**Background**

Pipe smokers need three small tools: one to press burning tobacco down, one to scrape surplus carbon from the cold bowl, and one to loosen packed tobacco and clear the draught hole. Tobacconists ask for all three in one pocket pipe tool shaped like a fish, sold as a gift beside briar pipes.

**Goals**

- It serves bowls 16 to 23 mm across and 30 to 45 mm deep. Every working end reaches the floor.
- The pick enters airways of 3 to 4 mm, the narrowest by at least 8 mm.
- A finger brings either long tool into use with 2 to 6 N, without aids.
- In use, the scraper stays put under 3 N on its back near its tip. The pick takes 15 N at its tip, along the handle.
- Free side play at either tip is at most 0.5 mm.
- In the pocket it measures at most 110 x 26 x 13 mm, and the long scraping edge is covered.
- Mass is at most 50 g.

**Constraints**

- The tamper takes 50 N of push, pull or sideways force.
- The scraping edge takes 50 N at its middle.
- It meets glowing tobacco, ash, tar, sweat and cleaning spirit.
- No standard fixes its sizes.
- Volume is 20,000 a year, at a works cost of 9 euros or less.
- We are a cutlery and small-metalware factory with woodworking, plating, turning, presses, heat treatment, milling, grinding, laser marking and polishing. Suppliers offer castings, mouldings, springs, fasteners, leather, horn and sheet, bar and wire in the usual alloys.

**Design reasoning**

**What the bowl and the pocket ask for**

A 45 mm bowl needs two tools with more than 45 mm of free length. The hardest load is 50 N at the middle of the scraping edge. The 15 N on the pick's tip tests whether it stays open.

**Getting two long tools into one fish**

1. **The reamer and pick fold; the tamper is fixed.** A fixed 45 mm tool would leave 65 mm for grip and tamper within 110 mm, but its edge would lie bare in the pocket. A sheath is one more piece to pay for and lose. Folded, the tool is 100 mm long.

2. **Both tools share one layer, on opposite edges.** Two layers, each with its own spring, would add a 1.68 mm slot and a 1 mm liner. The 9.7 mm handle would become 12.4 mm: inside the limit, but with another spring and liner to make. One forked spring between the tools serves both. The price is width, 23 mm shut.

3. **Wood covers thin steel liners.** The fish covers about 1,190 mm². Two 3 mm steel sides would weigh 1,190 x 6 x 0.0079 = 56 g, over the limit by themselves. Moulded sides would be light but look poor beside briar. I choose oiled rosewood, 3 mm thick, thinning to 1.6 mm at the tail.

**Staying open without a lock**

4. **Each tool has a slipjoint.** A friction joint changes as ash and oil get in, and does not pull the tool home. A lock needs a release and more pieces. Scraping drives the reamer onto its stop, so it needs no lock.

5. **The tang is a cam.** Open, its rounded corner bears on the spring arm 1.4 mm behind the pivot. Turning the tool raises the bearing point from 2.68 to 3.14 mm from the pivot, so the arm bends 0.46 mm more. Past the second corner the spring finishes the movement.

6. **The arms are blanked about 0.5 mm outward.** Fitting them gives the preload. I estimate 81 N open, still to be tested. The hold is 81 x 1.4 = 113 N mm.

7. **The arm's end is the open stop.** A shoulder in the tool's back lands on it, 2.4 mm from the pivot towards the nose. With 50 N on the reamer 42.6 mm out and a stop lever of about 3.6 mm, the load puts 50 x 42.6 / 3.6 = 590 N on the stop, lengthwise in the arm.

8. **Shut, the tools land on the spring's solid part.** The reamer's scallop meets a hump 24 mm from its pivot, which keeps the teeth about 0.5 mm clear of the stem and the rear pin. The pick lands on the stem.

**Blades, pivots and a free fit**

9. **Tools and spring are stainless 420.** It hardens and resists tar and sweat. All three start as 1.8 mm strip, so one coil size serves them. The tools and the fork are ground to 1.65 mm.

10. **The airway sets that thickness.** The pick is 2.2 mm wide near its tip, or 2.75 mm across the corners. At 2.2 mm thick it would measure 3.1 mm and stay out of a 3 mm airway.

11. **The reamer has 28 flutes along its edge and five across its tip.** They are 1 mm wide at 1.1 mm pitch. A 30-degree bevel below thins the edge. The back is hollowed by up to 1.7 mm. Straight, it would make the shut fish 16 mm wide about 36 mm behind the tamper's face, and stop it 9 mm short of the floor in a 16 mm bowl 45 mm deep. The hollow costs some stiffness and some of the finger's hold: it leaves 5.4 mm of blade at the middle of the edge, and 3.8 mm above the handle 49 mm from the pivot. At the scallop, where scraping bends the blade most, the back is not cut.

12. **The spring's stem is 1.68 mm thick, and so are the pivots' shoulders long.** Liners clamp on these, leaving 0.03 mm for the tools to turn.

13. **The liners are 1 mm stainless 304.** Each takes 295 N from a pivot. On the 0.6 mm straight land below the countersink that is 295 / (2.2 x 0.6) = 223 N/mm², close to a yield of about 230. A 0.8 mm liner would leave 0.4 mm of land and 335 N/mm².

**Keeping the ember off the wood**

14. **The tamper is solid stainless 304 with an 11.4 mm face.** It presses onto a stub on the spring and seats on the steel ends, so thrust goes into metal. A 3.03 mm stub in a 3 mm socket needs no thread or glue near the heat.

**Making 20,000 a year**

- Liners: pierced and blanked in one die. The two hands differ only in the face that is countersunk.
- Spring: blanked, hardened to 46 HRC, ground on its faces and round the stub. The slot must be wider than the strip is thick.
- Reamer and pick: blanked, pivot holes reamed, flutes or nick milled while soft, then hardened to 52 HRC, ground and polished. Corners are rounded and both faces carry grinding stock.
- Pivots: turned in 304, because shoulder length sets the play.
- Rivets and brass pins: headed from wire, 304 and C260. Shanks enter 0.1 mm under their holes and swell on setting.
- Tamper: turned from bar, drilled and reamed, with a floor left beyond the drill's point.
- Scales: routed from planed strip, edges rounded 1.5 mm, all from one side.
- Bought ready-made: glue and oil.

**Closing the fish**

1. Stand three rivets and two pivots in the lower liner.
2. Lay the spring over the rivets.
3. Squeeze its arms in a fixture and drop both tools onto their pivots.
4. Add the upper liner and release the arms. Set rivets and pivots, dress them flush, and check snap and play.
5. Glue on the scales, keeping glue out of the slots.
6. Fit and peen the two brass pins, sand flush, and oil the wood.
7. Press on the tamper and oil the pivots.

**Check against the brief**

- Reaching the floor: met at the drawn sizes. Reamer and pick have about 50 and 60 mm free beyond the handle's foremost point. Shut, the 45 mm behind the tamper's face reach 9.4 mm to the reamer's side of the tamper's axis and 6.2 mm to the pick's, 15.6 mm in all. Across the corners of the two blades that is 15.7 mm, which passes a 16 mm bowl with 0.3 mm to spare.
- Airway: met. The pick enters 3 mm by about 10 mm, against 8; over its first 40 mm it is about 3.1 mm across corners, which passes 4 mm.
- Opening force: to be tested. Estimated peaks are 166 N mm / 51.5 mm = 3.2 N at the pick's nick and 3.4 N on the reamer.
- 3 N on the reamer's back: to be tested. Without friction it starts to give at 113 / 50 = 2.3 N, 50 mm from the pivot; with friction I estimate that it folds at 3.3 to 3.9 N. Well oiled, at a friction coefficient of 0.1, I estimate only 2.9 N, a miss. So the hold must rise to 81 x 1.6 = 130 N mm: a cam bearing 1.6 mm behind the pivot, on a tang about 0.7 mm deeper so that the arm bends no further. That gives about 3.4 N oiled. This isn't drawn yet.
- 15 N on the pick's tip: to be tested. 113 / 7.1 = 16 N before friction helps. A spring blanked 0.1 mm slack would give about 13 N before friction; with the deeper tang, about 15 N.
- Side play: met at the drawn sizes only. With about 8.5 mm of the reamer guided, its tip moves 0.03 x 60 / 8.5 = 0.21 mm each way, about 0.4 mm in all; the pick has 0.3 mm. A gap of 0.04 mm would miss on the reamer. The most it allows is 0.5 x 8.5 / 120 = 0.035 mm, so tools must be matched to pivots by thickness, or the reamer guided further.
- Pocket size: met, 100 x 23 x 11.4 mm of 110 x 26 x 13, with heels, pick and tamper.
- Covered edge: met for the long edge, whose teeth lie at least about 1.4 mm inside the liners' outline.
- Mass: met, 41 g of 50.
- Tamper, 50 N: to be tested. I estimate 200 N of grip in the press fit. Sideways, I estimate a peak of 176 N/mm² in the liner at the tail rivet.
- Reamer, 50 N: to be tested. Pivot shear is 590 / 7.6 = 78 N/mm². Liner bearing is close to yield, and I estimate up to 930 N/mm² in the spring arm.
- Heat, tar, sweat and spirit: to be tested. The glue has still to be chosen, for spirit and for the heat where wood butts on the tamper. Steel meets the ember; the slots are open, so ash gets in and falls out.
- Cost: not costed; the sum against 9 euros is due before release. One spring, one strip size for tools and spring, one liner die and no bought hardware serve it.

Trade-offs, of which the first and last stay open:

- The spring is highly stressed. I estimate 1,060 N/mm² at the slot's end with one tool on its cam, 1,120 with both, and 1,240 if blanked 0.1 mm tight, against a yield near 1,290. Its fatigue life must be worked out, and the arms lengthened if it falls short.
- Neither tool locks; a firm push on the back folds it.
- Shut, the tangs' heels stand up to 0.8 mm proud, the reamer's tip teeth show, and the last 22 mm of the pick lies just outside the neck, where it can catch cloth. The pick can be 10 mm shorter and still reach the floor, which nearly halves that length.

design.py (build123d, millimetres) builds the pieces and their assembly, and ends with product, the parts list, where each made piece names the folder of its shop programs. Its other words: bodies: what moves as one, the first standing still; joins: how the copies of a body hold; joints: a tree, each at 0 in the pose drawn; holds_by: the pair that keeps a setting, or hand, or load; stops: copies that meet at the end of a range; followers: pushed along until they touch; order: each copy with the way it comes from, and how far; show: about six seconds of the product at work; set: formed after fitting; limbs: a latch, tab or flap that bends as part of its piece; yearly: how many are made in a year; spec: the ratings, loads, sizes and flows of such a product.

FILE: design.py
"""Fish-shaped pipe tool: a reamer and a pick on one forked slipjoint spring, and a tamper on the tail."""
from math import atan2, degrees, radians, tan

from build123d import *


def flipped(corners):
    """Corners (x, y, radius) mirrored in the x axis, still anticlockwise."""
    return [(x, -y, r) for x, y, r in reversed(corners)]


def moved(corners, place):
    """Corners carried into another frame."""
    return [(*tuple((place * Pos(x, y)).position)[:2], r) for x, y, r in corners]


# Layers
STRIP = 1.8  # tools and spring before grinding
TOOL_T = 1.65  # tools and spring arms, as ground
GAP = TOOL_T + 0.03  # between the liners, set by the pivots' shoulders and the spring's stem
LINER_T = 1
SCALE_T = 3
STEEL = GAP / 2 + LINER_T  # from the middle plane to the wood

# Handle: x runs from the nose to the tamper; outlines are corners (x, y, radius), anticlockwise
TAIL = 93
TAIL_W = 6
CORNER_R = 0.4
BELLY = [(19, -5.6, 70), (40, -6, 140), (69, -2.4, 150), (90.5, -3.4, 8)]
BACK = [(90.5, 3.4, 8), (78.5, 1.7, 45), (63, 4.8, 60), (39, 13, 100), (18.7, 16.9, 18), (8.2, 13.5, 8)]
HANDLE = [(0, 0, CORNER_R), *BELLY, (TAIL, -TAIL_W / 2, CORNER_R), (TAIL, TAIL_W / 2, CORNER_R), *BACK]
REVEAL = 0.15  # the liners show as a bright line round the wood
EDGE_R = 1.5
THIN_FROM = 67  # the wood thins from here to the tail
TAIL_T = 1.6
THIN_R = ((TAIL - THIN_FROM) ** 2 + (SCALE_T - TAIL_T) ** 2) / (2 * (SCALE_T - TAIL_T))

# Pins and rivets
PLAY = 0.1  # a shank goes in this much thinner than its hole; setting swells it to fit
PIN_HOLE = 1.8
PIN_HEAD = 2.5
RIVET_HOLE = 2.2  # also for the pivots' ends
RIVET_HEAD = 3
TANG_HOLE = 3
PIVOT_D = TANG_HOLE - PLAY  # the shoulder that a tang turns on
EYE = (18, 6)
REAR_PIN = (64.2, 1.3)
REAMER_PIVOT = (14, 12.2)
PICK_PIVOT = (12, 0.2)
PINS = [EYE, REAR_PIN]
PIVOTS = [REAMER_PIVOT, PICK_PIVOT]
RIVETS = [(44, 1.3), (54, 0.4), (88.5, 0)]  # two fix the fork, one the tail

# Tamper
TAMPER_L = 7
FACE_D = 11.4
RIM = 0.7
RIM_R = 0.3
NECK_D = 6.2
NECK_L = 2.2
FLARE_R = ((TAMPER_L - RIM - NECK_L) ** 2 + ((FACE_D - NECK_D) / 2) ** 2) / (FACE_D - NECK_D)
SOCKET_D = 3  # reamed
SOCKET_L = 5.3
SOCKET_CHAMFER = 0.3
DRILL_POINT = 140
SOCKET_TIP = SOCKET_L + SOCKET_D / 2 / tan(radians(DRILL_POINT / 2))
STUB_D = SOCKET_D + 0.03  # the edges of the spring's stub are ground round, for a press fit
STUB_W = 3.2  # as blanked
STUB_L = 4.4
STUB_R = 0.5
RELIEF_W, RELIEF_L = 2.4, 0.8  # where the wheel runs out
TAMPER_AT = Pos(TAIL, 0, 0) * Rot(0, 90, 0)

# Slipjoint: a tang has one flat for open and one for shut, with a cam corner behind each
SPRING_ANGLE = degrees(atan2(REAR_PIN[1] - EYE[1], REAR_PIN[0] - EYE[0]))  # the spring lies along the two brass pins
SPRING_AT = Location((*EYE, 0), SPRING_ANGLE)
FLAT = 2.7  # pivot to either flat
CAM = 1.9  # pivot to either cam corner, along its flat
CAM_R = 0.8
CROWN, CROWN_R = 3, 5  # the tang's end, between the cams
SHOULDER = 2.4  # pivot to the open stop
FALL = 0.2  # the open flat falls away, so that the arm bears on the cam and holds the tool on its stop
STOP_R = 0.4


def tang(open_angle, swing, heel):
    """Heel, shoulder, open cam, crown and shut cam of a tool whose spring arm lies on its -y side."""
    opened = [(-SHOULDER, -heel, STOP_R), (-SHOULDER, FALL - FLAT, STOP_R), (CAM, -FLAT, CAM_R)]
    stages = [(opened, 0), ([(0, -CROWN, CROWN_R)], swing / 2), ([(-CAM, -FLAT, CAM_R)], swing)]
    return [c for corners, turn in stages for c in moved(corners, Rot(0, 0, open_angle + turn))]


# Reamer: about its pivot, pointing to -x. Tumbling and polishing round the edges of both tools; drawn square
REAMER_ANGLE = -18.5
REAMER_SWING = 169.3
REAMER_HEEL = 4.5
EDGE_Y = 2.6
TEETH_END = -28.1
REAMER_AT = Location((*REAMER_PIVOT, 0), REAMER_ANGLE)
REAMER_BACK = [(-40, -2.6, 30), (-28, -4.5, 40), (-15.8, -4.5, 100), (-6.3, -4.2, 5)]  # hollowed, so that the shut fish passes a 16 mm bowl
REAMER_RELIEF = [(-1.2, 2.5, 2), (-3.6, 1.3, 3)]  # shut, the arm presses on the cam only
SCALLOP = [(-13, 1.9, 5), (-18.8, -0.2, 8), (-24.8, 0.7, 8), (TEETH_END, EDGE_Y, 0.8)]  # shut, it lands on the spring's root
REAMER_END = [(-58.9, EDGE_Y, 1), (-60.3, -0.9, 7), (-59.3, -4, 0.8)]
REAMER = [*REAMER_BACK, *tang(SPRING_ANGLE - REAMER_ANGLE, REAMER_SWING, REAMER_HEEL), *REAMER_RELIEF, *SCALLOP, *REAMER_END]
FLUTE_D = 1
FLUTE_L = 1.5
FLUTE_RAMP = 20
FLUTE_PITCH = 1.1
EDGE_FLUTES, FIRST_EDGE_FLUTE = 28, (-58, EDGE_Y - FLUTE_L)
TIP_FLUTES, FIRST_TIP_FLUTE = 5, (-58.5, -3)
FLUTES = [Location((FIRST_EDGE_FLUTE[0] + i * FLUTE_PITCH, FIRST_EDGE_FLUTE[1], TOOL_T / 2), 90) for i in range(EDGE_FLUTES)]
FLUTES += [Location((FIRST_TIP_FLUTE[0], FIRST_TIP_FLUTE[1] + i * FLUTE_PITCH, TOOL_T / 2), 180) for i in range(TIP_FLUTES)]
BEVEL_H = 0.8  # ground under the teeth
BEVEL_ANGLE = 30
BEVEL_X = (-62, -22)  # it runs out at the tip and in the scallop

# Pick: about its pivot, pointing to -x
PICK_SWING = 171
PICK_HEEL = 4.1
PICK_EDGE = [(-71.9, -7.1, 0.4), (-42.5, -3.3, 400), (-18, -1.2, 70)]
PICK_RELIEF = (-1.5, -2.6, 10)  # shut, the arm presses on the cam only
PICK_BACK = [(-8, 2.5, 4), (-52.5, -1.8, 250), (-71.3, -4.8, 1.6)]
PICK = [*PICK_EDGE, PICK_RELIEF, *flipped(tang(-SPRING_ANGLE, PICK_SWING, PICK_HEEL)), *PICK_BACK]
NICK_L = 9.5
NICK_DEPTH = 0.6
NICK_R = (NICK_L**2 / 4 + NICK_DEPTH**2) / (2 * NICK_DEPTH)
NICK_LEAN = 32
NICK_AT = Location((-51.4, -2.6, TOOL_T / 2), 7.5) * Rot(-NICK_LEAN, 0, 0)  # middle of its straight wall

# Spring: about the eye, which stands in the slot between its arms
IN_SPRING = SPRING_AT.inverse()
REAMER_SEAT, PICK_SEAT, PIN_SEAT, *RIVET_SEATS = [c[:2] for c in moved([(*p, 0) for p in (*PIVOTS, REAR_PIN, *RIVETS)], IN_SPRING)]
STUB_AT = IN_SPRING * TAMPER_AT
ROOT = 17  # where the arms begin
STEM = ROOT + 5  # from here to the tail it is ground thicker than the tools, so that the rivets leave them free in their slots
SLOT_END = [(ROOT - 0.8, 0.7, 3), (ROOT + 1.1, -1, 0.9), (ROOT - 0.9, -2.1, 4)]  # nearly an ellipse, to spread the stress
REAMER_PRELOAD, PICK_PRELOAD = 0.5, 0.52  # each arm is blanked this much further out than it sits
TIP_DEPTH = 2
TIP_LEAN = 0.08  # the end of an arm stands square to its stop once it is bent
REAMER_ROOT, PICK_ROOT = (ROOT, 2.4), (ROOT, -3.7)
REAMER_TIP, REAMER_FACE = REAMER_SEAT[0] - SHOULDER, REAMER_SEAT[1] - FLAT
PICK_TIP, PICK_FACE = PICK_SEAT[0] - SHOULDER, PICK_SEAT[1] + FLAT
REAMER_ARM = [(16.7, 4.6, 4), (9.5, 3.2, 12), (1.5, 3.2, 8), (-2, REAMER_FACE, 6), (REAMER_TIP + TIP_LEAN, REAMER_FACE, STOP_R),
              (REAMER_TIP, REAMER_FACE - TIP_DEPTH, STOP_R), (1, 1.4, 10), (9.5, 0.3, 15)]  # both arms taper, for an even stress
PICK_ARM = [(10, -2.5, 20), (-1, PICK_FACE + TIP_DEPTH, 20), (PICK_TIP, PICK_FACE + TIP_DEPTH, STOP_R),
            (PICK_TIP + TIP_LEAN, PICK_FACE, STOP_R), (0, PICK_FACE, 15), (10.5, -5.5, 30)]
PICK_REST = [(18, -5.8, 20), (27, -5.75, 20), (32, -5.3, 20)]  # the shut pick lands on this hump
STUB = [(TAIL + STUB_L, STUB_W / 2, STUB_R), (TAIL + 2 * RELIEF_L, STUB_W / 2, STUB_R), (TAIL + RELIEF_L, RELIEF_W / 2, STUB_R),
        (TAIL, RELIEF_W / 2, CORNER_R), (TAIL, TAIL_W / 2, CORNER_R)]
NECK = moved([(76, -2.75, 100), BELLY[-1], *flipped(STUB), *STUB, BACK[0], (80, 1.9, 30), (75, 2.5, CORNER_R)], IN_SPRING)
NOTCH_W = 2.2  # the rear pin passes in an open notch, so that the reamer can lie deep
NOTCH = [(PIN_SEAT[0] + side * NOTCH_W / 2, y, r) for side, y, r in [(1, 0.8, CORNER_R), (1, -1, 1), (-1, -1, 1), (-1, 0.8, CORNER_R)]]
TEETH_ROOM = [(55.3, 0.5, 1), *NOTCH, (22.6, 1.6, 2)]
REAMER_REST = (19.6, 4.3, 2)  # the shut reamer lands here, with its teeth clear of the stem


def spread(arm, seat, preload):
    """An arm as it is blanked: bowed out from the root, so that it lies flat on its tang when fitted."""
    return [(x, y + preload * ((ROOT - x) / (ROOT - seat[0])) ** 2, r) for x, y, r in arm]


SPRING = [*spread(REAMER_ARM, REAMER_SEAT, REAMER_PRELOAD), *SLOT_END,
          *spread(PICK_ARM, PICK_SEAT, -PICK_PRELOAD), *PICK_REST, *NECK, *TEETH_ROOM, REAMER_REST]


def outline(corners):
    with BuildSketch() as sketch:
        with BuildLine():
            FilletPolyline([c[:2] for c in corners], radius=[c[2] for c in corners], close=True)
        make_face()
    return sketch.sketch


def make_reamer():
    with BuildPart() as flute:
        with BuildSketch(Plane.YZ.rotated((0, FLUTE_RAMP, 0))):
            with Locations((0, FLUTE_D / 2)):
                Circle(FLUTE_D / 2)
        extrude(amount=2 * FLUTE_L, both=True)
    with BuildPart() as reamer:
        extrude(outline(REAMER), TOOL_T / 2, both=True)
        Hole(TANG_HOLE / 2)
        with Locations(FLUTES):
            add(flute.part, mode=Mode.SUBTRACT)
        with BuildSketch(Plane.YZ.offset(BEVEL_X[0])):
            with Locations((EDGE_Y, BEVEL_H - TOOL_T / 2)):
                run = 1 / tan(radians(BEVEL_ANGLE))
                Polygon((-run, -1), (run, -1), (run, 1), align=None)
        extrude(amount=BEVEL_X[1] - BEVEL_X[0], mode=Mode.SUBTRACT)
    return reamer.part


def make_pick():
    with BuildPart() as pick:
        extrude(outline(PICK), TOOL_T / 2, both=True)
        Hole(TANG_HOLE / 2)
        with BuildSketch(Plane(NICK_AT * Plane.XZ.location)):
            with Locations((0, NICK_R - NICK_DEPTH)):
                Circle(NICK_R)
        extrude(amount=2, mode=Mode.SUBTRACT)
    return pick.part


def make_spring():
    with BuildPart() as spring:
        extrude(outline(SPRING), GAP / 2, both=True)
        split(bisect_by=Plane.YZ.offset(STEM))
        extrude(outline(SPRING), TOOL_T / 2, both=True)
        with Locations(RIVET_SEATS):
            Hole(RIVET_HOLE / 2)
        with BuildSketch(Plane(STUB_AT).offset(RELIEF_L)):
            Circle(STUB_W)
            Circle(STUB_D / 2, mode=Mode.SUBTRACT)
        extrude(amount=STUB_L, mode=Mode.SUBTRACT)
    return spring.part


def make_upper_liner():
    with BuildPart() as liner:
        extrude(outline(HANDLE), LINER_T, dir=(0, 0, 1))
        with Locations(PINS):
            Hole(PIN_HOLE / 2)
        with Locations([(*p, LINER_T) for p in PIVOTS + RIVETS]):
            CounterSinkHole(RIVET_HOLE / 2, RIVET_HEAD / 2, counter_sink_angle=90)
    return liner.part


def make_lower_liner():
    return mirror(make_upper_liner(), Plane.XZ)


def scale_outline():
    end = TAIL + REVEAL  # the wood butts against the tamper
    with BuildSketch() as sketch:
        add(outline([(0, 0, 0), *BELLY, (end, -TAIL_W / 2, 0), (end, TAIL_W / 2, 0), *BACK]))
        offset(amount=-REVEAL, kind=Kind.INTERSECTION)
    return sketch.sketch


def make_upper_scale():
    with BuildPart() as scale:
        extrude(scale_outline(), SCALE_T, dir=(0, 0, 1))
        with BuildSketch(Plane.XZ):
            with BuildLine():
                TangentArc((THIN_FROM, SCALE_T), (TAIL, TAIL_T), tangent=(1, 0))
                Polyline((TAIL, TAIL_T), (TAIL, SCALE_T), (THIN_FROM, SCALE_T))
            make_face()
        extrude(amount=TAIL_W, both=True, mode=Mode.SUBTRACT)
        flanks = [f for f in scale.faces() if abs(f.normal_at().Z) < 0.01 and f.center().X < TAIL - 0.1]
        fillet([e for f in flanks for e in f.edges() if min(v.Z for v in e.vertices()) > 1], EDGE_R)
        with Locations([(*p, SCALE_T) for p in PINS]):
            CounterSinkHole(PIN_HOLE / 2, PIN_HEAD / 2, counter_sink_angle=90)
    return scale.part


def make_lower_scale():
    return mirror(make_upper_scale(), Plane.XZ)


def make_tamper():
    bore, rim = SOCKET_D / 2, FACE_D / 2
    with BuildPart() as tamper:
        with BuildSketch(Plane.XZ) as half:
            with BuildLine():
                RadiusArc((NECK_D / 2, NECK_L), (rim, TAMPER_L - RIM), FLARE_R)
                Polyline((rim, TAMPER_L - RIM), (rim, TAMPER_L), (0, TAMPER_L), (0, SOCKET_TIP), (bore, SOCKET_L),
                         (bore, SOCKET_CHAMFER), (bore + SOCKET_CHAMFER, 0), (NECK_D / 2, 0), (NECK_D / 2, NECK_L))
            make_face()
            fillet(half.vertices().group_by(Axis.X)[-1], RIM_R)
        revolve(axis=Axis.Z)
    return tamper.part


def revolved(profile):
    with BuildPart() as pin:
        with BuildSketch(Plane.XZ):
            Polygon(*map(tuple, profile), align=None)
        revolve(axis=Axis.Z)
    return pin.part


def flush_pin(half_length, shank, head):
    """A pin as set: it fills its holes and has a countersunk head at each end."""
    neck = half_length - (head - shank) / 2
    return revolved([(0, -half_length), (head / 2, -half_length), (shank / 2, -neck), (shank / 2, neck), (head / 2, half_length), (0, half_length)])


def make_rivet():
    return flush_pin(STEEL, RIVET_HOLE, RIVET_HEAD)


def make_pivot():
    with BuildPart() as pivot:
        add(make_rivet())
        Cylinder(PIVOT_D / 2, GAP)
    return pivot.part


def make_brass_pin():
    return flush_pin(STEEL + SCALE_T, PIN_HOLE, PIN_HEAD)


LEAN = degrees((FACE_D / 2 - STEEL - SCALE_T) / (TAIL + TAMPER_L - RIM / 2 - 2 * EDGE_R))
LYING = Pos(2 * EDGE_R, 0, 0) * Rot(0, -LEAN, 0) * Pos(-2 * EDGE_R, 0, STEEL + SCALE_T)
OVER = Rot(180, 0, 0)

if __name__ == "__main__":
    pivot, rivet, brass_pin = make_pivot(), make_rivet(), make_brass_pin()
    assembly = Compound(children=[
        LYING * OVER * Pos(0, 0, GAP / 2) * make_lower_liner(),  # Lower liner-1
        LYING * Pos(0, 0, GAP / 2) * make_upper_liner(),  # Upper liner-1
        LYING * SPRING_AT * make_spring(),  # Spring-1
        LYING * REAMER_AT * make_reamer(),  # Reamer-1
        LYING * Pos(*PICK_PIVOT) * make_pick(),  # Pick-1
        *[LYING * Pos(*p) * pivot for p in PIVOTS],  # Pivot
        *[LYING * Pos(*p) * rivet for p in RIVETS],  # Rivet
        LYING * TAMPER_AT * make_tamper(),  # Tamper-1
        LYING * OVER * Pos(0, 0, STEEL) * make_lower_scale(),  # Lower scale-1
        LYING * Pos(0, 0, STEEL) * make_upper_scale(),  # Upper scale-1
        *[LYING * Pos(*p) * brass_pin for p in PINS],  # Brass pin
    ])


def at(point, frame=Location()):
    return list((LYING * frame * Pos(*point)).position)


UP, DOWN, AFT, FORE = (list(Vector(v).rotate(Axis.Y, -LEAN)) for v in [(0, 0, 1), (0, 0, -1), (1, 0, 0), (-1, 0, 0)])

product = {
    "name": "Fish-shaped folding pipe tool",
    "yearly": 20000,
    "pieces": {
        "Lower liner": {"folder": "lower_liner", "material": "stainless steel 304", "finish": "stainless steel"},
        "Upper liner": {"folder": "upper_liner", "material": "stainless steel 304", "finish": "stainless steel"},
        "Spring": {"folder": "spring", "material": "stainless steel 420", "finish": "stainless steel"},
        "Reamer": {"folder": "reamer", "material": "stainless steel 420", "finish": "polished stainless steel"},
        "Pick": {"folder": "pick", "material": "stainless steel 420", "finish": "polished stainless steel"},
        "Pivot": {"folder": "pivot", "material": "stainless steel 304", "finish": "stainless steel", "set": True},
        "Rivet": {"folder": "rivet", "material": "stainless steel 304", "finish": "stainless steel", "set": True},
        "Tamper": {"folder": "tamper", "material": "stainless steel 304", "finish": "polished stainless steel"},
        "Lower scale": {"folder": "lower_scale", "material": "rosewood", "finish": "rosewood"},
        "Upper scale": {"folder": "upper_scale", "material": "rosewood", "finish": "rosewood"},
        "Brass pin": {"folder": "brass_pin", "material": "brass C260", "finish": "brass", "set": True},
    },
    "bodies": {"handle": ["Lower liner-1"], "reamer": ["Reamer-1"], "pick": ["Pick-1"]},
    "joins": [
        *[[f"Pivot-{i}", f"{side} liner-1", "stake"] for i in (1, 2) for side in ("Lower", "Upper")],
        *[[f"Rivet-{i}", f"{side} liner-1", "stake"] for i in (1, 2, 3) for side in ("Lower", "Upper")],
        *[[f"Brass pin-{i}", f"{side} scale-1", "stake"] for i in (1, 2) for side in ("Lower", "Upper")],
        *[[f"{side} scale-1", f"{side} liner-1", "glue"] for side in ("Lower", "Upper")],
        ["Tamper-1", "Spring-1", "press"],
    ],
    "joints": [
        {"name": "fold reamer", "type": "hinge", "on": "handle", "moves": "reamer", "at": at(REAMER_PIVOT), "axis": DOWN, "range": [0, REAMER_SWING], "holds_by": ["reamer arm", "Reamer-1"]},
        {"name": "fold pick", "type": "hinge", "on": "handle", "moves": "pick", "at": at(PICK_PIVOT), "axis": UP, "range": [0, PICK_SWING], "holds_by": ["pick arm", "Pick-1"]},
    ],
    "limbs": [
        {"name": "reamer arm", "of": "Spring-1", "box": [[REAMER_TIP - 1, -0.5, -1], [ROOT - 1, 5, 1]], "at": at(REAMER_ROOT, SPRING_AT), "axis": UP, "range": [0, 2.6]},
        {"name": "pick arm", "of": "Spring-1", "box": [[PICK_TIP - 1, -7, -1], [ROOT - 1, -1, 1]], "at": at(PICK_ROOT, SPRING_AT), "axis": DOWN, "range": [0, 2.6]},
    ],
    "followers": [
        {"joint": "reamer arm", "between": ["reamer arm", "Reamer-1"], "toward": -1},
        {"joint": "pick arm", "between": ["pick arm", "Pick-1"], "toward": -1},
    ],
    "stops": [
        {"joint": "fold reamer", "at": 0, "between": ["Reamer-1", "reamer arm"]},
        {"joint": "fold reamer", "at": REAMER_SWING, "between": ["Reamer-1", "Spring-1"]},
        {"joint": "fold pick", "at": 0, "between": ["Pick-1", "pick arm"]},
        {"joint": "fold pick", "at": PICK_SWING, "between": ["Pick-1", "Spring-1"]},
    ],
    "order": [
        {"put": ["Lower liner-1"]},
        {"put": ["Rivet-1", "Rivet-2", "Rivet-3"], "from": DOWN, "travel": 8},
        {"put": ["Pivot-1", "Pivot-2"], "from": UP, "travel": 8},
        {"put": ["Spring-1"], "from": UP, "travel": 8},
        {"put": ["Reamer-1", "Pick-1"], "from": UP, "travel": 8},  # a fixture squeezes the arms together meanwhile
        {"put": ["Upper liner-1"], "from": UP, "travel": 8},
        {"put": ["Lower scale-1"], "from": DOWN, "travel": 10},  # pivots and rivets are first set and dressed flush
        {"put": ["Upper scale-1"], "from": UP, "travel": 10},
        {"put": ["Brass pin-1", "Brass pin-2"], "from": DOWN, "travel": 14},
        {"put": ["Tamper-1"], "from": AFT, "travel": 10},
    ],
    "show": [
        {"move": {"fold reamer": REAMER_SWING}, "seconds": 1.5},
        {"move": {"fold pick": PICK_SWING}, "seconds": 1.5},
        {"move": {"fold reamer": 0}, "seconds": 1.5},
        {"move": {"fold pick": 0}, "seconds": 1.5},
    ],
    "spec": {
        "size": [160, None, FACE_D],
        "grams": 41,
        "loads": [  # the reamer's is a hand's full force against the open stop
            {"on": "Tamper-1", "newtons": 50, "way": FORE},
            {"on": "Tamper-1", "newtons": 50, "way": AFT},
            {"on": "Reamer-1", "newtons": 50, "way": list(Vector(0, -1).rotate(Axis.Z, REAMER_ANGLE)), "at": at(FLUTES[EDGE_FLUTES // 2].position, REAMER_AT)},
            {"on": "Pick-1", "newtons": 15, "way": AFT},
            {"on": "Tamper-1", "newtons": 50, "way": UP},
            {"on": "Reamer-1", "newtons": 3, "way": list(Vector(0, 1).rotate(Axis.Z, REAMER_ANGLE)), "at": at((-50, 0), REAMER_AT)},  # held by the spring alone
        ],
    },
}
